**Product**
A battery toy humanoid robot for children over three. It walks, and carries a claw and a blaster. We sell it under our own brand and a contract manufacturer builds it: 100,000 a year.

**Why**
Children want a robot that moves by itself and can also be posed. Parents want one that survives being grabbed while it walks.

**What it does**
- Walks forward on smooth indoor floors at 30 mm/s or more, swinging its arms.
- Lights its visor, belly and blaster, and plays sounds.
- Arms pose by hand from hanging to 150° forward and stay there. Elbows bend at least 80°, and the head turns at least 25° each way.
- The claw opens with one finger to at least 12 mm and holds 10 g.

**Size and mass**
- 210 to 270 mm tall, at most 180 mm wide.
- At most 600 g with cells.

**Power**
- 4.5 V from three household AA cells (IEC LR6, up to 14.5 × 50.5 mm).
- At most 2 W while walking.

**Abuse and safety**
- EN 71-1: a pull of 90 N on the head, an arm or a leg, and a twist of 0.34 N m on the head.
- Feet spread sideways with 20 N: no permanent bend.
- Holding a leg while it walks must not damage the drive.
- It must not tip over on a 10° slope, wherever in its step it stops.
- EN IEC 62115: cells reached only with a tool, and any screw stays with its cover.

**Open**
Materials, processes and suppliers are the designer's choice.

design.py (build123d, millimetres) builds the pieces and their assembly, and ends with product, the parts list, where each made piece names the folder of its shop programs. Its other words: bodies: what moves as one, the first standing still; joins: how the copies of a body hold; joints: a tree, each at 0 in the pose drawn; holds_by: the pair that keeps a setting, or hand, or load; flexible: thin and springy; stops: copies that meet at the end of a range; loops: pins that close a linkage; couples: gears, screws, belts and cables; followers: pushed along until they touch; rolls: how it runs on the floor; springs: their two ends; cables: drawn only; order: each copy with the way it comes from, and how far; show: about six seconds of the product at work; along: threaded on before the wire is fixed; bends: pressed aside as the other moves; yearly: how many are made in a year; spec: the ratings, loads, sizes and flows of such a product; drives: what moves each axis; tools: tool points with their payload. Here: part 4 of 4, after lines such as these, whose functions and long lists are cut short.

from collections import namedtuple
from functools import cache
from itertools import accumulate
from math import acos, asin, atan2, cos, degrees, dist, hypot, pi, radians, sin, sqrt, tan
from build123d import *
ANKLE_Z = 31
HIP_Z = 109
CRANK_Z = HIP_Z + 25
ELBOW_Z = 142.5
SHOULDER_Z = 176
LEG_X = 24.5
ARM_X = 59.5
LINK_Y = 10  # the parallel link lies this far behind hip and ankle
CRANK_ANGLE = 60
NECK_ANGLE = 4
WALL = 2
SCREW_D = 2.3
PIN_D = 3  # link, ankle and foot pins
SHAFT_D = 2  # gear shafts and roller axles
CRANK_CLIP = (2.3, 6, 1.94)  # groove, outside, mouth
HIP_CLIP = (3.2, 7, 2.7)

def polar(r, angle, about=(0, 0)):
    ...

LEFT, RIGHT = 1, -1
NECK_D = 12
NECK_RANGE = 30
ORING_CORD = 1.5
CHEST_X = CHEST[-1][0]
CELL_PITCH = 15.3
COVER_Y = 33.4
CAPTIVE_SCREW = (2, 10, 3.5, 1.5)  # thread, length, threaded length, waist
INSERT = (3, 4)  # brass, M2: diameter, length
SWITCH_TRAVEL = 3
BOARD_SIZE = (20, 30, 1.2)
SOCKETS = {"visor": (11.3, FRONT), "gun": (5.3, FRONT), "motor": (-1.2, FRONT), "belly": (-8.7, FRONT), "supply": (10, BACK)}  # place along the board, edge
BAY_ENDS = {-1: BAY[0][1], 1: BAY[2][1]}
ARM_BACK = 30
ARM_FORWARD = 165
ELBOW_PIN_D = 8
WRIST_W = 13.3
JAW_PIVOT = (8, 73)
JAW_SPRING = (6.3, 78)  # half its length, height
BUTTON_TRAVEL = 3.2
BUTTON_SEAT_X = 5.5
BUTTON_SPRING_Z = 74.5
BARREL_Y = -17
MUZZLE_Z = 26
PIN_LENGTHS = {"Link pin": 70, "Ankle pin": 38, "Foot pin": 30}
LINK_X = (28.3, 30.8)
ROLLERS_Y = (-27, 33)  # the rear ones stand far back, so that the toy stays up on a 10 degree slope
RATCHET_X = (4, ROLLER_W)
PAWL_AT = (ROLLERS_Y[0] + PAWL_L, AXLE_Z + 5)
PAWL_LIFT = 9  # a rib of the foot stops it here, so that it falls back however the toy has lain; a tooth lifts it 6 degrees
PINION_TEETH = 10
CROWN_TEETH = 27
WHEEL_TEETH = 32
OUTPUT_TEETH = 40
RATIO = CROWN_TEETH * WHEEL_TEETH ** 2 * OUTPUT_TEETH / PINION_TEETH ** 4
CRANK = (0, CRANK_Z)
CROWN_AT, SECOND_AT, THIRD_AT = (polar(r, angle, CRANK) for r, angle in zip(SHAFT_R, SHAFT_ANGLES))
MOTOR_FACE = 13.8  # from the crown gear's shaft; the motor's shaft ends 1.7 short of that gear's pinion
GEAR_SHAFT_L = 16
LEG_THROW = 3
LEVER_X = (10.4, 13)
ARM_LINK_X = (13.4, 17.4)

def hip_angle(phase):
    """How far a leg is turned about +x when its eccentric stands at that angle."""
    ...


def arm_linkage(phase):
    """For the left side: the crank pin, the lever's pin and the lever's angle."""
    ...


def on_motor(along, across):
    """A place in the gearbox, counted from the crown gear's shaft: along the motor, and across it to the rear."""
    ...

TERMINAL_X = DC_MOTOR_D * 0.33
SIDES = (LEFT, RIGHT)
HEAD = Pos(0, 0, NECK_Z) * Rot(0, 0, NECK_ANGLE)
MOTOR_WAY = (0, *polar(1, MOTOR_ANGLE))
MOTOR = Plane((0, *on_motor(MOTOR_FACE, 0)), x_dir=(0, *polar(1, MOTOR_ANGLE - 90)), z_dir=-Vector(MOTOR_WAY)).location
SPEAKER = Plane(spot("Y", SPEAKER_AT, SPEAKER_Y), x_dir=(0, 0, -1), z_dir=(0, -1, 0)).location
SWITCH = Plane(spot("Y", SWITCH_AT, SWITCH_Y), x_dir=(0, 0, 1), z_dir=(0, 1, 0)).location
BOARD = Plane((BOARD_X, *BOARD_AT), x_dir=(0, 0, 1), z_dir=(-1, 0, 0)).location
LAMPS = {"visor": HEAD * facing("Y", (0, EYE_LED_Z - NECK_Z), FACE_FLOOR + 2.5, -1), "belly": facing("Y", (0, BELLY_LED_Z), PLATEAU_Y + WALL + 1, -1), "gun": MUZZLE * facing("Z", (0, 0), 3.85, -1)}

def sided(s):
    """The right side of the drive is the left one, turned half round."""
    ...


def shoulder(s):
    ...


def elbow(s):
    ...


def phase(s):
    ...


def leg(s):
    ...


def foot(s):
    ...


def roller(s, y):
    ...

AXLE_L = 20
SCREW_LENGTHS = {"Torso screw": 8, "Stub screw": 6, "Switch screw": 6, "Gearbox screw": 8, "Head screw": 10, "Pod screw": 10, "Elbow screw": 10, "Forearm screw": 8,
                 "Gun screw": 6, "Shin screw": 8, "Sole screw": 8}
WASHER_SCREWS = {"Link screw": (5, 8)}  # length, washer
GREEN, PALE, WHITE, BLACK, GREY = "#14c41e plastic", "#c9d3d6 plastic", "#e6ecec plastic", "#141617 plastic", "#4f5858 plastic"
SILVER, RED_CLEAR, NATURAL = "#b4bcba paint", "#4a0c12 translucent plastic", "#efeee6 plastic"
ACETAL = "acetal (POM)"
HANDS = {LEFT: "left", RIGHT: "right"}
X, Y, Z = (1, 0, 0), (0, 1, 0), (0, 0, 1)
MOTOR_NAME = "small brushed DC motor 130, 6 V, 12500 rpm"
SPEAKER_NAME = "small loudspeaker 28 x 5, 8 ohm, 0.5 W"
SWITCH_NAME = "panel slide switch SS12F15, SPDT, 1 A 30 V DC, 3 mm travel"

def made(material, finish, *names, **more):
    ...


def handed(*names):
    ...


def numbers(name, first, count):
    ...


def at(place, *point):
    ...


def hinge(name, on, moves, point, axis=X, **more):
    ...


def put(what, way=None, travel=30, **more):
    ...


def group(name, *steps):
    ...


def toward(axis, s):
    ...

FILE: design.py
def limbs(s):
    """The bodies, joins, joints, loops, stops and steps of one side."""
    hand, side, k = HANDS[s], HANDS[s].title(), (3 - s) // 2
    out, inward = toward(X, s), toward(X, -s)
    part = lambda name: f"{side} {name}-1"
    own = lambda name: f"{name}-{k}"
    low, high, _ = arm_linkage(s * CRANK_ANGLE)
    forearm = ("Claw arm inner-1", "Claw arm outer-1") if s == LEFT else ("Gun arm inner-1", "Gun arm outer-1")
    wheels = {"front": 2 * k - 1, "rear": 2 * k}
    swing = degrees(atan2(LEG_THROW, sqrt((CRANK_Z - HIP_Z) ** 2 - LEG_THROW ** 2))) + 0.1
    posed = hip_angle(phase(s))
    sway = [round(arm_linkage(a)[2] - arm_linkage(s * CRANK_ANGLE)[2], 1) for a in range(360)]
    bodies = {
        f"{hand} leg": [*map(part, ("thigh inner", "thigh outer", "shin inner", "shin outer", "knee guard inner", "knee guard outer")), own("Leg lever"), own("Ankle pin"), *numbers("Shin screw", 3 * k - 2, 3)],
        f"{hand} foot": [part("foot"), part("sole"), own("Foot pin"), *numbers("Sole screw", 2 * k - 1, 2), *numbers("Axle", 2 * k - 1, 2)],
        f"{hand} leg link": [own("Leg link")],
        f"{hand} pawl": [own("Pawl")],
        **{f"{hand} {end} roller": [f"Roller-{n}", f"Tread-{n}"] for end, n in wheels.items()},
        f"{hand} arm link": [own("Arm link")],
        f"{hand} hub": [own("Shoulder hub"), f"Link screw-{2 * k}"],
        f"{hand} arm": [part("pod front"), part("pod back"), *map(own, ("Pod plate", "Detent leaf", "Upper arm front", "Upper arm back")), *numbers("Pod screw", 2 * k - 1, 2), *numbers("Elbow screw", 2 * k - 1, 2)],
    }
    joins = [[part("thigh inner"), part("thigh outer"), "glue"], [part("knee guard inner"), part("shin inner"), "glue"], [part("knee guard outer"), part("shin outer"), "glue"],
             [part("thigh inner"), part("shin inner"), "glue"], [own("Leg lever"), part("thigh inner"), "press"], [own("Pod plate"), part("pod front"), "glue"],
             [own("Eccentric"), "Crankshaft-1", "press"], *([f"Tread-{n}", f"Roller-{n}", "press"] for n in wheels.values())]
    joints = [
        hinge(f"{hand} hip", "torso", f"{hand} leg", at(leg(s)), range=[-swing - posed, swing - posed]),
        hinge(f"{hand} ankle", f"{hand} leg", f"{hand} foot", at(foot(s)), range=[posed - swing, posed + swing]),
        hinge(f"{hand} link pivot", "torso", f"{hand} leg link", (s * sum(LINK_X) / 2, LINK_Y, HIP_Z), range=[-swing - posed, swing - posed]),
        *(hinge(f"{hand} {end} roller", f"{hand} foot", f"{hand} {end} roller", at(roller(s, y))) for end, y in zip(wheels, ROLLERS_Y)),
        hinge(f"{hand} pawl", f"{hand} foot", f"{hand} pawl", at(foot(s), sum(RATCHET_X) / 2, PAWL_AT[0], PAWL_AT[1] - ANKLE_Z), range=[-PAWL_LIFT, 2]),
        hinge(f"{hand} crank pin", "crank", f"{hand} arm link", at(sided(s), sum(ARM_LINK_X) / 2, *low)),
        hinge(f"{hand} shoulder", "torso", f"{hand} hub", (s * CHEST_X, 0, SHOULDER_Z), out, range=[min(sway) - 0.1, max(sway) + 0.1]),
        hinge(f"{hand} shoulder detent", f"{hand} hub", f"{hand} arm", at(shoulder(s)), toward(X, -1), range=[-ARM_BACK, ARM_FORWARD], holds_by=[own("Detent leaf"), own("Shoulder hub")]),
        hinge(f"{hand} elbow", f"{hand} arm", f"{hand} forearm", at(elbow(s)), toward(X, -1), range=[0, 90], holds_by=[own("Elbow O-ring"), own("Upper arm back")]),
    ]
    loops = [
        {"between": [f"{hand} leg", "crank"], "type": "slot", "at": [s * sum(LEVER_X) / 2, *polar(LEG_THROW, phase(s), CRANK)], "axis": X, "along": [0, *polar(1, 90 + posed)]},
        {"between": [f"{hand} leg link", f"{hand} foot"], "at": at(foot(s), s * (sum(LINK_X) / 2 - LEG_X), LINK_Y, 0), "axis": X},
        {"between": [f"{hand} arm link", f"{hand} hub"], "at": at(sided(s), sum(ARM_LINK_X) / 2, *high), "axis": X},
    ]
    stops = [*({"joint": f"{hand} shoulder detent", "at": end, "between": [part("pod back"), own("Shoulder hub")]} for end in (-ARM_BACK, ARM_FORWARD)),
             {"joint": f"{hand} pawl", "at": -PAWL_LIFT, "between": [own("Pawl"), part("foot")]},
             {"joint": f"{hand} elbow", "at": 0, "between": [forearm[0], own("Upper arm back")]}, {"joint": f"{hand} elbow", "at": 90, "between": [forearm[0], own("Upper arm front")]}]
    prepare = [
        *(group(f"roller {n}", put(f"Roller-{n}"), put(f"Tread-{n}", toward(X, -1), 15), put(f"Axle-{n}", X, 25)) for n in wheels.values()),
        group(f"{hand} foot", put(part("sole")), *(put(f"@roller {n}", Z) for n in wheels.values()), put(own("Pawl"), Z), put(part("foot"), Z), put(numbers("Sole screw", 2 * k - 1, 2), toward(Z, -1), 15),
              put(own("Leg link"), Z), put(own("Foot pin"), out, 40), put(own("Ankle pin"), out, 50)),
        group(f"{hand} leg", put(part("thigh inner")), put(f"@{hand} foot", out, 60),
              put(part("shin inner"), inward, 50), put(part("shin outer"), out, 50), put(numbers("Shin screw", 3 * k - 2, 2), inward),
              put(part("knee guard inner"), inward), put(part("knee guard outer"), out), put(f"Shin screw-{3 * k}", inward)),
        group(f"{hand} hub", put(own("Shoulder hub")), put(own("Arm link"), inward), put(f"Link screw-{2 * k}", inward)),
        group(f"{hand} pod", put(part("pod front")), put(own("Pod plate"), toward(Y, -1))),
        group(f"{hand} arm", put(own("Upper arm front")), put(f"@{hand} forearm", Y, 70), put(own("Upper arm back"), Y), put(numbers("Elbow screw", 2 * k - 1, 2), Y)),
    ]
    hang = [put(own("Leg lever"), out, 40), put(f"@{hand} hub", out), put(f"Link screw-{2 * k - 1}", out), put(f"@{hand} leg", out, 50), put(own("Hip clip"), Z, 10)]
    close = [put(part("thigh outer"), out)]
    arm = [put(f"@{hand} pod", toward(Y, -1), 40), put(f"@{hand} arm", Y, 90), put(own("Detent leaf"), Y, 40), put(part("pod back"), Y, 40), put(numbers("Pod screw", 2 * k - 1, 2), Y)]
    return dict(bodies=bodies, joins=joins, joints=joints, loops=loops, stops=stops, prepare=prepare, hang=hang, close=close, arm=arm)


LIMBS = [limbs(s) for s in SIDES]


def of_both(key):
    return [item for side in LIMBS for item in side[key]]


SPEAKER_PARTS = [f"Speaker {name}-1" for name in ("basket", "cone", "gasket", "terminals")]
FRONTWARD, LEFTWARD, RIGHTWARD, DOWNWARD = toward(Y, -1), X, toward(X, -1), toward(Z, -1)
JAW_OPEN = 18
LOST_STEP = 3.2  # half a ratchet tooth, and the play of the pins
STRIDE = round(4 * LEG_THROW * (HIP_Z - ANKLE_Z) / (CRANK_Z - HIP_Z) - 2 * LOST_STEP)  # two steps, one turn of the crank

WIRE_D = 0.8  # 28 AWG


def wire(colour, stops):
    """A wire through stops of (body, point), or (body, point, direction) where it leaves a plug."""
    points = [Vector(stop[1]) for stop in stops]
    ways = [(q - p).normalized() for p, q in zip(points, points[1:])]
    turns = [Vector(stop[2]) if stop[2:] else (a + b).normalized() for stop, a, b in zip(stops, [ways[0], *ways], [*ways, ways[-1]])]
    return {"d": WIRE_D, "finish": f"{colour} plastic", "through": [[stop[0], [round(v, 2) for v in p], [round(v, 3) for v in way]] for stop, p, way in zip(stops, points, turns)]}


def on(body, *points):
    return [(body, point) for point in points]


def plug(name, off):
    """Where a wire leaves its plug, so far from the plug's middle."""
    u, side = SOCKETS[name]
    return "torso", at(BOARD, u + off, side * (BOARD_SIZE[0] / 2 - 0.5), BOARD_SIZE[2] + 1.5), toward(Y, side)


def pair(name, colours, way, ends, off=0):
    """Two wires side by side from a plug along a way, and then each to its own end."""
    points, aside, sides = [Vector(plug(name, off)[1]), *(Vector(point) for _, point in way), Vector(ends[0][0][1])], Vector(Z), []
    for before, after in zip(points, points[2:]):
        along = (after - before).normalized()
        aside = (aside - along * aside.dot(along)).normalized()
        sides.append(aside * (WIRE_D / 2 + 0.05))
    ends = sorted(ends, key=lambda end: -aside.dot(Vector(end[0][1])))
    return [wire(colour, [plug(name, off + s / 2), *((body, Vector(point) + side * s) for (body, point), side in zip(way, sides)), *end]) for colour, s, end in zip(colours, SIDES, ends)]


def lamp_ends(name, body):
    return [on(body, at(LAMPS[name], s, 0, -6), at(LAMPS[name], s, 0, -3.8)) for s in SIDES]


SWITCH_PINS = [at(SWITCH, x, 0, -7.5) for x in (3.5, 0)]
CABLES = [
    wire("red", on("torso", (-CELL_PITCH - 1.4, 14.3, BAY_ENDS[1] - 0.3), (-21.3, 13.3, 188.2), (-25.8, 10.5, 183.5), (-28, 8.7, 178.8), SWITCH_PINS[0])),
    wire("red", [plug("supply", 0.6), *on("torso", (-26.6, 14.4, 162), (-27.3, 12.5, 166.3), (-28, 9, 170.8), SWITCH_PINS[1])]),
    wire("black", [plug("supply", -0.6), *on("torso", (-21.5, 14.6, 156.3), (-13, 15.2, 151), (2, 15, 150), (12, 15, 149), (15.6, 14.8, 142), (CELL_PITCH, 14.3, BAY_ENDS[-1] + 0.4))]),
    *pair("motor", ("red", "blue"), on("torso", (-21.8, -13, 149), (-13.5, -14, 158), (-10.9, -12, 170), (-11.3, -1, 180.2)),
          [on("torso", (-6, *on_motor(MOTOR_FACE + 28, s * TERMINAL_X)), (-0.6, *on_motor(MOTOR_FACE + 27.5, s * TERMINAL_X))) for s in SIDES], -0.5),
    *pair("belly", ("white", "white"), on("torso", (-22.5, -13, 143.3), (-18, -17, 151)), [on("torso", at(SPEAKER, s * 1.35, -12.5, -5.2), at(SPEAKER, s * 1.35, -9, -4.2)) for s in SIDES], 1),
    *pair("belly", ("black", "orange"), on("torso", (-22.3, -13, 139.3), (-17, -16, 137), (-12.3, -17.8, 121.3)), [on("torso", at(LAMPS["belly"], s, -7, -2.6), at(LAMPS["belly"], s, -0.3, -2.6)) for s in SIDES], -1),
    *pair("visor", ("black", "yellow"), [*on("torso", (-22.5, -14, 161.5), (-15, -18, 166), (-12.3, -15, 176.5), (-11, -7.5, 182), (-5.5, -2.6, 182.4)), *on("head", (-0.8, -0.3, 184.6), (0, 1.5, 197), (0, 2.5, 207.5))], lamp_ends("visor", "head")),
    *pair("gun", ("black", "green"), [*on("torso", (-22, -13, 155.8), (-16, -12, 163), (-13, -6.5, 171.3), (-14.3, -1.2, 175.3)), *on("right hub", (-19, 0, SHOULDER_Z), (-40, 0, SHOULDER_Z), (-66, 0, SHOULDER_Z)),
                                      *on("right arm", (-69.6, 0, 172.8), (-67.5, 0, 165), (-68.6, 0, 149), (-67.6, 0, ELBOW_Z + 1.8)),
                                      *on("right forearm", (-64, 0, ELBOW_Z), (-ARM_X + 0.5, 0, 138.5), (-ARM_X, -1, 127), (-ARM_X, -7, 114), (-ARM_X, -8, 96), (-ARM_X, -10.2, 81), (-ARM_X, -14, 75.5), (-ARM_X, -24, 71),
                                          (-ARM_X, -25, 60), (-ARM_X, -19, 48), (-ARM_X, BARREL_Y, 41))], lamp_ends("gun", "right forearm")),
]

product = {
    "name": "Walking toy robot with blaster and claw",
    "yearly": 100000,
    "pieces": {
        **made("ABS", GREEN, "Torso back", "Chest", "Belly frame", "Mouth guard", *handed("pod front", "pod back", "shin inner", "shin outer")),
        **made("ABS", PALE, "Abdomen", "Chest band", *handed("knee guard inner", "knee guard outer")),
        **made("ABS", WHITE, "Helmet front", "Helmet back", *handed("foot")),
        **made("ABS", BLACK, "Battery cover", "Collar", "Neck ring", "Upper arm front", "Upper arm back", "Gun inner", "Gun outer", *handed("thigh inner", "thigh outer", "sole", "gearbox half")),
        **made("ABS", GREY, "Wrist inner", "Wrist outer", "Jaw"),
        **made("ABS", "#76837f plastic", "Pod plate"),
        **made("ABS", SILVER, "Claw arm inner", "Claw arm outer", "Gun arm inner", "Gun arm outer", "Shield", "Gun cowl", "Gun nose"),
        **made("ABS", RED_CLEAR, "Visor"),
        **made("ABS", "#2e1014 translucent plastic", "Belly lens"),
        **made("ABS", "#b3141f translucent plastic", "Muzzle lens"),
        **made("ABS", "#d8402e plastic", "Switch knob"),
        **made(ACETAL, BLACK, "Claw button"),
        **made(ACETAL, NATURAL, "Motor pinion", "Compound gear", "Clutch disc", "Leg lever", "Leg link", "Arm link", "Roller"),
        **made(ACETAL, NATURAL, "Detent leaf", flexible=True),
        **made("PA6", NATURAL, "Crown gear", "Output gear", "Eccentric", "Shoulder hub", "Pawl"),
        **made("TPE", "#3a3d3f rubber", "Tread"),
        **made("free-cutting steel 11SMnPb30", "zinc steel", "Crankshaft", "Hip pin"),
        **made("spring steel", "steel", "Clutch spring", "Claw spring", "Button spring"),
        **made("FR4", "green", "Board"),
        "Motor": {"bought": MOTOR_NAME, "material": "steel", "finish": "zinc steel", "grams": 16.6},
        "Motor shaft": {"bought": MOTOR_NAME, "material": "steel", "finish": "steel", "grams": 0.27},
        "Motor capacitor": {"bought": "ceramic disc capacitor 100 nF 50 V, 5 mm", "material": "ceramic", "finish": "#c8762a paint", "grams": 0.15},
        "Speaker basket": {"bought": SPEAKER_NAME, "material": "zinc steel", "finish": "zinc steel", "grams": 5.2},
        "Speaker cone": {"bought": SPEAKER_NAME, "material": "paper or polyester film", "finish": "black", "grams": 0.16, "flexible": True},
        "Speaker gasket": {"bought": SPEAKER_NAME, "material": "grey board", "finish": "grey", "grams": 0.08},
        "Speaker terminals": {"bought": SPEAKER_NAME, "material": "epoxy board with solder pads", "finish": "green", "grams": 0.03},
        "Switch": {"bought": SWITCH_NAME, "material": "zinc steel", "finish": "zinc steel", "grams": 1},
        "Switch lever": {"bought": SWITCH_NAME, "material": "pom", "finish": "black plastic", "grams": 0.05},
        "Lamp": {"bought": "LED 3", "finish": "red"},
        "Cell": {"bought": "CELL AA"},
        "Neck O-ring": {"bought": f"ORING {NECK_D}x{ORING_CORD}"},
        "Elbow O-ring": {"bought": f"ORING {ELBOW_PIN_D}x{ORING_CORD}"},
        "Neck circlip": {"bought": "shaft circlip DIN 471 12 x 1, groove 11.5 x 1.1", "material": "spring steel", "finish": "blackened spring steel", "grams": 0.5},
        "Crank clip": {"bought": f"DIN6799 {CRANK_CLIP[0]}"},
        "Hip clip": {"bought": f"DIN6799 {HIP_CLIP[0]}"},
        "Cover insert": {"bought": f"INSERT M{CAPTIVE_SCREW[0]}x{INSERT[1]}"},
        "Cover screw": {"bought": "captive pan-head screw M2 x 10, shank waisted to 1.5, thread 3.5 long", "material": "steel", "finish": "zinc steel", "grams": 0.3,
                        "threads": [{"male": True, "d": CAPTIVE_SCREW[0], "pitch": 0.4, "from": [0, 0, CAPTIVE_SCREW[2] - CAPTIVE_SCREW[1]], "to": [0, 0, -CAPTIVE_SCREW[1]]}]},
        "Retaining washer": {"bought": "push-on retaining washer for M2 captive screws, nylon, 5 x 0.5", "material": "PA66", "finish": NATURAL, "grams": 0.01, "flexible": True},
        **{name: {"bought": f"AA battery contact, {kind}, nickel-plated spring steel 0.4", "material": "spring steel", "finish": "nickel", "grams": grams, "flexible": True}
           for name, kind, grams in (("Plus contact", "plus plate with solder tab", 0.4), ("Minus contact", "conical spring 7 high, with solder tab", 0.6),
                                     ("Lower bridge contact", "double, conical spring 7 high, left", 1), ("Upper bridge contact", "double, conical spring 7 high, right", 1))},
        **{name: {"bought": f"ground shaft {PIN_D} h8 x {length}, hardened steel, ends chamfered", "material": "hardened steel", "finish": "steel", "grams": round(0.0555 * length, 1)}
           for name, length in PIN_LENGTHS.items()},
        "Gear shaft": {"bought": f"ISO2338 {SHAFT_D}x{GEAR_SHAFT_L}"},
        "Axle": {"bought": f"ISO2338 {SHAFT_D}x{AXLE_L}"},
        **{name: {"bought": f"TAPPING {SCREW_D}x{length}"} for name, length in SCREW_LENGTHS.items()},
        **{name: {"bought": f"washer-head tapping screw {SCREW_D} x {length}, washer {washer}", "material": "steel", "finish": "zinc steel", "grams": 0.35,
                  "threads": [{"male": True, "d": SCREW_D, "pitch": -1, "from": [0, 0, 0], "to": [0, 0, -length]}]} for name, (length, washer) in WASHER_SCREWS.items()},
    },
    "bodies": {
        "torso": ["Torso back-1"],
        "rotor": ["Motor shaft-1", "Motor pinion-1"],
        "crown gear": ["Crown gear-1"],
        "second gear": ["Compound gear-1"],
        "third gear": ["Compound gear-2"],
        # The output gear turns with the crank only while its ramps sit in the clutch disc; in a jam it lifts and runs on
        "crank": ["Crankshaft-1", "Output gear-1", "Clutch disc-1", "Clutch spring-1", "Crank clip-1", "Crank clip-2", "Eccentric-1", "Eccentric-2", "Link screw-1", "Link screw-3"],
        **LIMBS[0]["bodies"], **LIMBS[1]["bodies"],
        "left forearm": ["Claw arm inner-1", "Claw arm outer-1", "Wrist inner-1", "Wrist outer-1", "Forearm screw-1", "Forearm screw-2", "Button spring-1", "Elbow O-ring-1"],
        "right forearm": ["Gun arm inner-1", "Gun arm outer-1", "Shield-1", "Gun inner-1", "Gun outer-1", "Gun cowl-1", "Gun nose-1", "Muzzle lens-1", "Lamp-3", "Forearm screw-3", "Forearm screw-4", "Gun screw-1", "Gun screw-2", "Elbow O-ring-2"],
        "rear jaw": ["Jaw-1", "Claw spring-1"],
        "front jaw": ["Jaw-2"],
        "button": ["Claw button-1"],
        "head": ["Helmet front-1", "Helmet back-1", "Visor-1", "Mouth guard-1", "Neck ring-1", "Neck O-ring-1", "Neck circlip-1", "Lamp-1", "Head screw-1"],
        "switch": ["Switch lever-1", "Switch knob-1"],
    },
    "joins": [
        *of_both("joins"),
        ["Motor capacitor-1", "Motor-1", "solder"],
        *([a, b, "press"] for a, b in (("Motor pinion-1", "Motor shaft-1"), ("Clutch disc-1", "Crankshaft-1"), ("Cover insert-1", "Torso back-1"), ("Switch knob-1", "Switch lever-1"))),
        *([f"{clip} clip-{k}", shaft, "snap"] for clip, shaft in (("Crank", "Crankshaft-1"), ("Hip", "Hip pin-1")) for k in (1, 2)),
        *(["Neck circlip-1", f"Helmet {half}-1", "snap"] for half in ("front", "back")),
        *([f"{name} contact-1", "Torso back-1", "press"] for name in ("Plus", "Minus", "Lower bridge", "Upper bridge")),
        *([a, b, "glue"] for a, b in (("Chest band-1", "Chest-1"), ("Belly frame-1", "Abdomen-1"), ("Speaker gasket-1", "Abdomen-1"), ("Lamp-2", "Abdomen-1"), ("Lamp-1", "Helmet front-1"),
                                      ("Visor-1", "Helmet front-1"), ("Mouth guard-1", "Helmet front-1"), ("Wrist inner-1", "Wrist outer-1"),
                                      ("Shield-1", "Gun arm outer-1"), ("Gun cowl-1", "Gun outer-1"), ("Gun nose-1", "Gun outer-1"), ("Lamp-3", "Muzzle lens-1"), ("Muzzle lens-1", "Gun outer-1"))),
    ],
    # Gears, eccentrics, pivots, detents and the neck's O-ring run in silicone grease; rollers, pawls and the elbows' O-rings run dry.
    "joints": [
        hinge("crank", "torso", "crank", (0, *CRANK)),
        hinge("third gear", "torso", "third gear", (0, *THIRD_AT)),
        hinge("second gear", "torso", "second gear", (0, *SECOND_AT)),
        hinge("crown gear", "torso", "crown gear", (0, *CROWN_AT)),
        hinge("rotor", "torso", "rotor", at(MOTOR), MOTOR_WAY),
        *of_both("joints"),
        hinge("neck", "torso", "head", at(HEAD), Z, range=[-NECK_RANGE - NECK_ANGLE, NECK_RANGE - NECK_ANGLE], holds_by=["Neck O-ring-1", "Collar-1"]),
        {"name": "claw button", "type": "slide", "on": "left forearm", "moves": "button", "at": [ARM_X, 0, BUTTON_SPRING_Z], "axis": X, "range": [0, BUTTON_TRAVEL]},
        *(hinge(name, "left forearm", name, (ARM_X, s * JAW_PIVOT[0], JAW_PIVOT[1]), toward(X, s), range=[0, JAW_OPEN]) for name, s in (("rear jaw", 1), ("front jaw", -1))),
        {"name": "switch", "type": "slide", "on": "torso", "moves": "switch", "at": at(SWITCH), "axis": Z, "range": [0, SWITCH_TRAVEL], "holds_by": ["Switch-1", "Switch lever-1"]},
    ],
    "stops": [
        *of_both("stops"),
        *({"joint": "neck", "at": s * NECK_RANGE - NECK_ANGLE, "between": ["Neck ring-1", "Collar-1"]} for s in SIDES),
        {"joint": "claw button", "at": 0, "between": ["Claw button-1", "Wrist inner-1"]},
        {"joint": "claw button", "at": BUTTON_TRAVEL, "between": ["Claw button-1", "Wrist outer-1"]},
        *({"joint": "switch", "at": end, "between": ["Switch lever-1", "Switch-1"]} for end in (0, SWITCH_TRAVEL)),
    ],
    "loops": of_both("loops"),
    "couples": [
        {"follows": "third gear", "drive": "crank", "ratio": -OUTPUT_TEETH / PINION_TEETH, "between": ["Compound gear-2", "Output gear-1"]},
        {"follows": "second gear", "drive": "third gear", "ratio": -WHEEL_TEETH / PINION_TEETH, "between": ["Compound gear-1", "Compound gear-2"]},
        {"follows": "crown gear", "drive": "second gear", "ratio": -WHEEL_TEETH / PINION_TEETH, "between": ["Crown gear-1", "Compound gear-1"]},
        {"follows": "rotor", "drive": "crown gear", "ratio": CROWN_TEETH / PINION_TEETH, "between": ["Motor pinion-1", "Crown gear-1"]},
    ],
    "followers": [
        {"joint": "rear jaw", "between": ["Jaw-1", "Claw button-1"], "toward": -1},
        {"joint": "front jaw", "between": ["Jaw-2", "Claw button-1"], "toward": -1},
        {"joint": "left pawl", "between": ["Pawl-1", "Roller-1"], "toward": 1},
        {"joint": "right pawl", "between": ["Pawl-2", "Roller-3"], "toward": 1},
    ],
    "bends": [[f"Detent leaf-{k}", f"Shoulder hub-{k}"] for k in (1, 2)],
    "springs": [
        {"copy": "Claw spring-1", "from": ["front jaw", [ARM_X, -JAW_SPRING[0], JAW_SPRING[1]]], "to": ["rear jaw", [ARM_X, JAW_SPRING[0], JAW_SPRING[1]]]},
        {"copy": "Button spring-1", "from": ["button", [ARM_X + BUTTON_SEAT_X, 0, BUTTON_SPRING_Z]], "to": ["left forearm", [ARM_X + WRIST_W - WALL, 0, BUTTON_SPRING_Z]]},
    ],
    # Behind fuse and diode the motor has 4 V and walks at 7300 rpm. Four stages pass two thirds of its rated 0.7 mN m; the clutch slips at the peak, before the motor stalls at 0.15 N m.
    "drives": [{"joint": "crank", "by": ["Motor-1", "Motor shaft-1"], "rated": 0.05, "peak": 0.1, "speed": round(7300 / RATIO * 6)}],
    "tools": [{"on": "Jaw-1", "at": [ARM_X, 0, 49], "payload_kg": 0.01}, {"on": "Muzzle lens-1", "at": [-ARM_X, BARREL_Y, MUZZLE_Z], "payload_kg": 0}],
    "rolls": {"along": FRONTWARD, "wheels": [[f"{hand} {end} roller", f"Tread-{2 * k + n}"] for k, hand in enumerate(HANDS.values()) for n, end in enumerate(("front", "rear"), 1)]},
    # One rail: three AA cells in series, 4.5 V, 0.3 A walking and 0.6 A with the clutch slipping. The slide switch, which is also the stop,
    # a 0.5 A resettable fuse and a reverse-polarity diode lie in its plus wire. On the board the sound chip switches the motor through a 5 A MOSFET with a freewheel diode,
    # drives the 8 ohm speaker through a transistor and 4.7 ohm, and flashes the visor, belly and gun lamps through 180 ohm each. There is no brake, encoder or sensor.
    # No plug fits a socket where it would do harm: the supply's is a JST GH; the others are JST SH, with 3 ways for the motor, 4 for belly lamp and speaker, and 2, wired alike, for visor and gun.
    # Each lamp's anode has the coloured wire, on way 1 of its plug; its cathode has the black one, on way 2, which is ground.
    "cables": CABLES,
    "order": [
        group("motor", put(["Motor-1", "Motor shaft-1"]), put("Motor pinion-1", toward(MOTOR_WAY, -1), 15), put("Motor capacitor-1", MOTOR_WAY, 10)),
        group("crankshaft", put("Crankshaft-1"), put("Crank clip-1", Z, 10), *(put(name, RIGHTWARD) for name in ("Clutch disc-1", "Output gear-1", "Clutch spring-1")), put("Crank clip-2", Z, 10)),
        group("claw", put("Wrist outer-1"), put("Jaw-1", RIGHTWARD), put("Jaw-2", RIGHTWARD), put("Claw spring-1", RIGHTWARD), put("Button spring-1", RIGHTWARD), put("Claw button-1", RIGHTWARD), put("Wrist inner-1", RIGHTWARD)),
        group("left forearm", put("Claw arm outer-1"), put("@claw", RIGHTWARD, 40), put("Claw arm inner-1", RIGHTWARD), put(numbers("Forearm screw", 1, 2), RIGHTWARD), put("Elbow O-ring-1", LEFTWARD, 10)),
        group("muzzle", put("Muzzle lens-1"), put("Lamp-3", Z, 15)),
        group("gun", put("Gun outer-1"), put("@muzzle", LEFTWARD), put("Gun inner-1", LEFTWARD), put(numbers("Gun screw", 1, 2), LEFTWARD), put("Gun cowl-1", FRONTWARD), put("Gun nose-1", FRONTWARD)),
        # The gun lamp's plug is threaded out through the elbow pin here, and in through the hub before the pod closes. It is plugged in while the torso is still open.
        group("right forearm", put("Gun arm outer-1"), put("@gun", LEFTWARD), put("Gun arm inner-1", LEFTWARD), put(numbers("Forearm screw", 3, 2), LEFTWARD), put("Shield-1", RIGHTWARD), put("Elbow O-ring-2", LEFTWARD, 10)),
        *of_both("prepare"),
        group("drive", put("Right gearbox half-1"), put(numbers("Gear shaft", 1, 3), LEFTWARD),
              *(put(name, LEFTWARD) for name in ("Crown gear-1", "Compound gear-1", "Compound gear-2", "@crankshaft", "@motor")),
              put("Left gearbox half-1", LEFTWARD, 50), put(numbers("Gearbox screw", 1, 3), LEFTWARD), put("Eccentric-1", LEFTWARD), put("Eccentric-2", RIGHTWARD),
              put("Hip pin-1", LEFTWARD, 50), *of_both("hang"), put("Link pin-1", LEFTWARD, 80), *of_both("close")),
        group("helmet", put("Helmet front-1"), put("Lamp-1", at(Rot(0, 0, NECK_ANGLE), *Y)), *(put(name, at(Rot(0, 0, NECK_ANGLE), *way)) for name, way in
              (("Visor-1", FRONTWARD), ("Mouth guard-1", FRONTWARD), ("Helmet back-1", Y), ("Head screw-1", Y)))),
        group("head", put("Collar-1"), put("@helmet", Z), put("Neck O-ring-1", DOWNWARD), put("Neck ring-1", DOWNWARD), put("Neck circlip-1", DOWNWARD)),
        group("abdomen", put("Abdomen-1"), put(SPEAKER_PARTS, Y, 40), put("Lamp-2", Y, 40), put("Belly lens-1", FRONTWARD), put("Belly frame-1", FRONTWARD)),
        group("chest", put("Chest-1"), put("Chest band-1", FRONTWARD)),
        group("switch", put(["Switch-1", "Switch lever-1"]), put("Switch knob-1", Y, 15)),
        put("Torso back-1"), put("Cover insert-1", FRONTWARD),
        put([f"{name} contact-1" for name in ("Plus", "Minus", "Lower bridge", "Upper bridge")], Y),
        put("@switch", FRONTWARD, 40), put(numbers("Switch screw", 1, 2), FRONTWARD), put("Board-1", FRONTWARD),
        put("@drive", FRONTWARD, 80), *of_both("arm"),
        put("@abdomen", path=[[0, -14, 0], [0, 0, 10], [0, -50, 0]]), put("@head", FRONTWARD, 70), put("@chest", FRONTWARD, 50),
        put([*numbers("Torso screw", 1, 3), "Stub screw-1"], Y, 40),
        put(numbers("Cell", 1, 3), Y), put("Retaining washer-1", Y, 10),
        put("Battery cover-1", path=[[0, 0.5, -2.6], [0, 30, 0]], turn={"at": [0, COVER_Y + WALL, BAY_ENDS[1]], "axis": X, "angle": 9}), put("Cover screw-1", Y),
    ],
    "show": [
        {"move": {"switch": SWITCH_TRAVEL}, "seconds": 0.3}, {"light": True, "seconds": 0.2},
        {"move": {"crank": 720, "roll": 2 * STRIDE}, "seconds": 1.8, "steady": True},
        {"move": {"right shoulder detent": 30, "right elbow": 60, "left elbow": 80, "neck": -28}, "seconds": 1.2},
        {"move": {"claw button": BUTTON_TRAVEL}, "seconds": 0.5}, {"move": {"claw button": 0, "neck": 20}, "seconds": 0.5},
        {"move": {"crank": 1440, "roll": 4 * STRIDE}, "seconds": 1.8, "steady": True},
    ],
    "spec": {"size": [160, None, 240], "grams": 525, "volts": 4.5, "watts": 2,
             "work": [{"drive": "claw button", "by": "finger", "out": "rear jaw", "travel": 16}],
             # EN 71-1: a pull of 90 N, and a twist of 0.34 N m; a child spreads the feet with 20 N
             "loads": [*({"on": f"{hand.title()} pod back-1", "newtons": 90, "way": toward(X, s)} for s, hand in HANDS.items()),
                       {"on": "Helmet front-1", "newtons": 90, "way": list(Z)}, {"joint": "neck", "newton_metres": 0.34},
                       {"on": "Left sole-1", "newtons": 20, "way": list(X)}, {"on": "Left shin outer-1", "newtons": 90, "way": DOWNWARD}]},
}
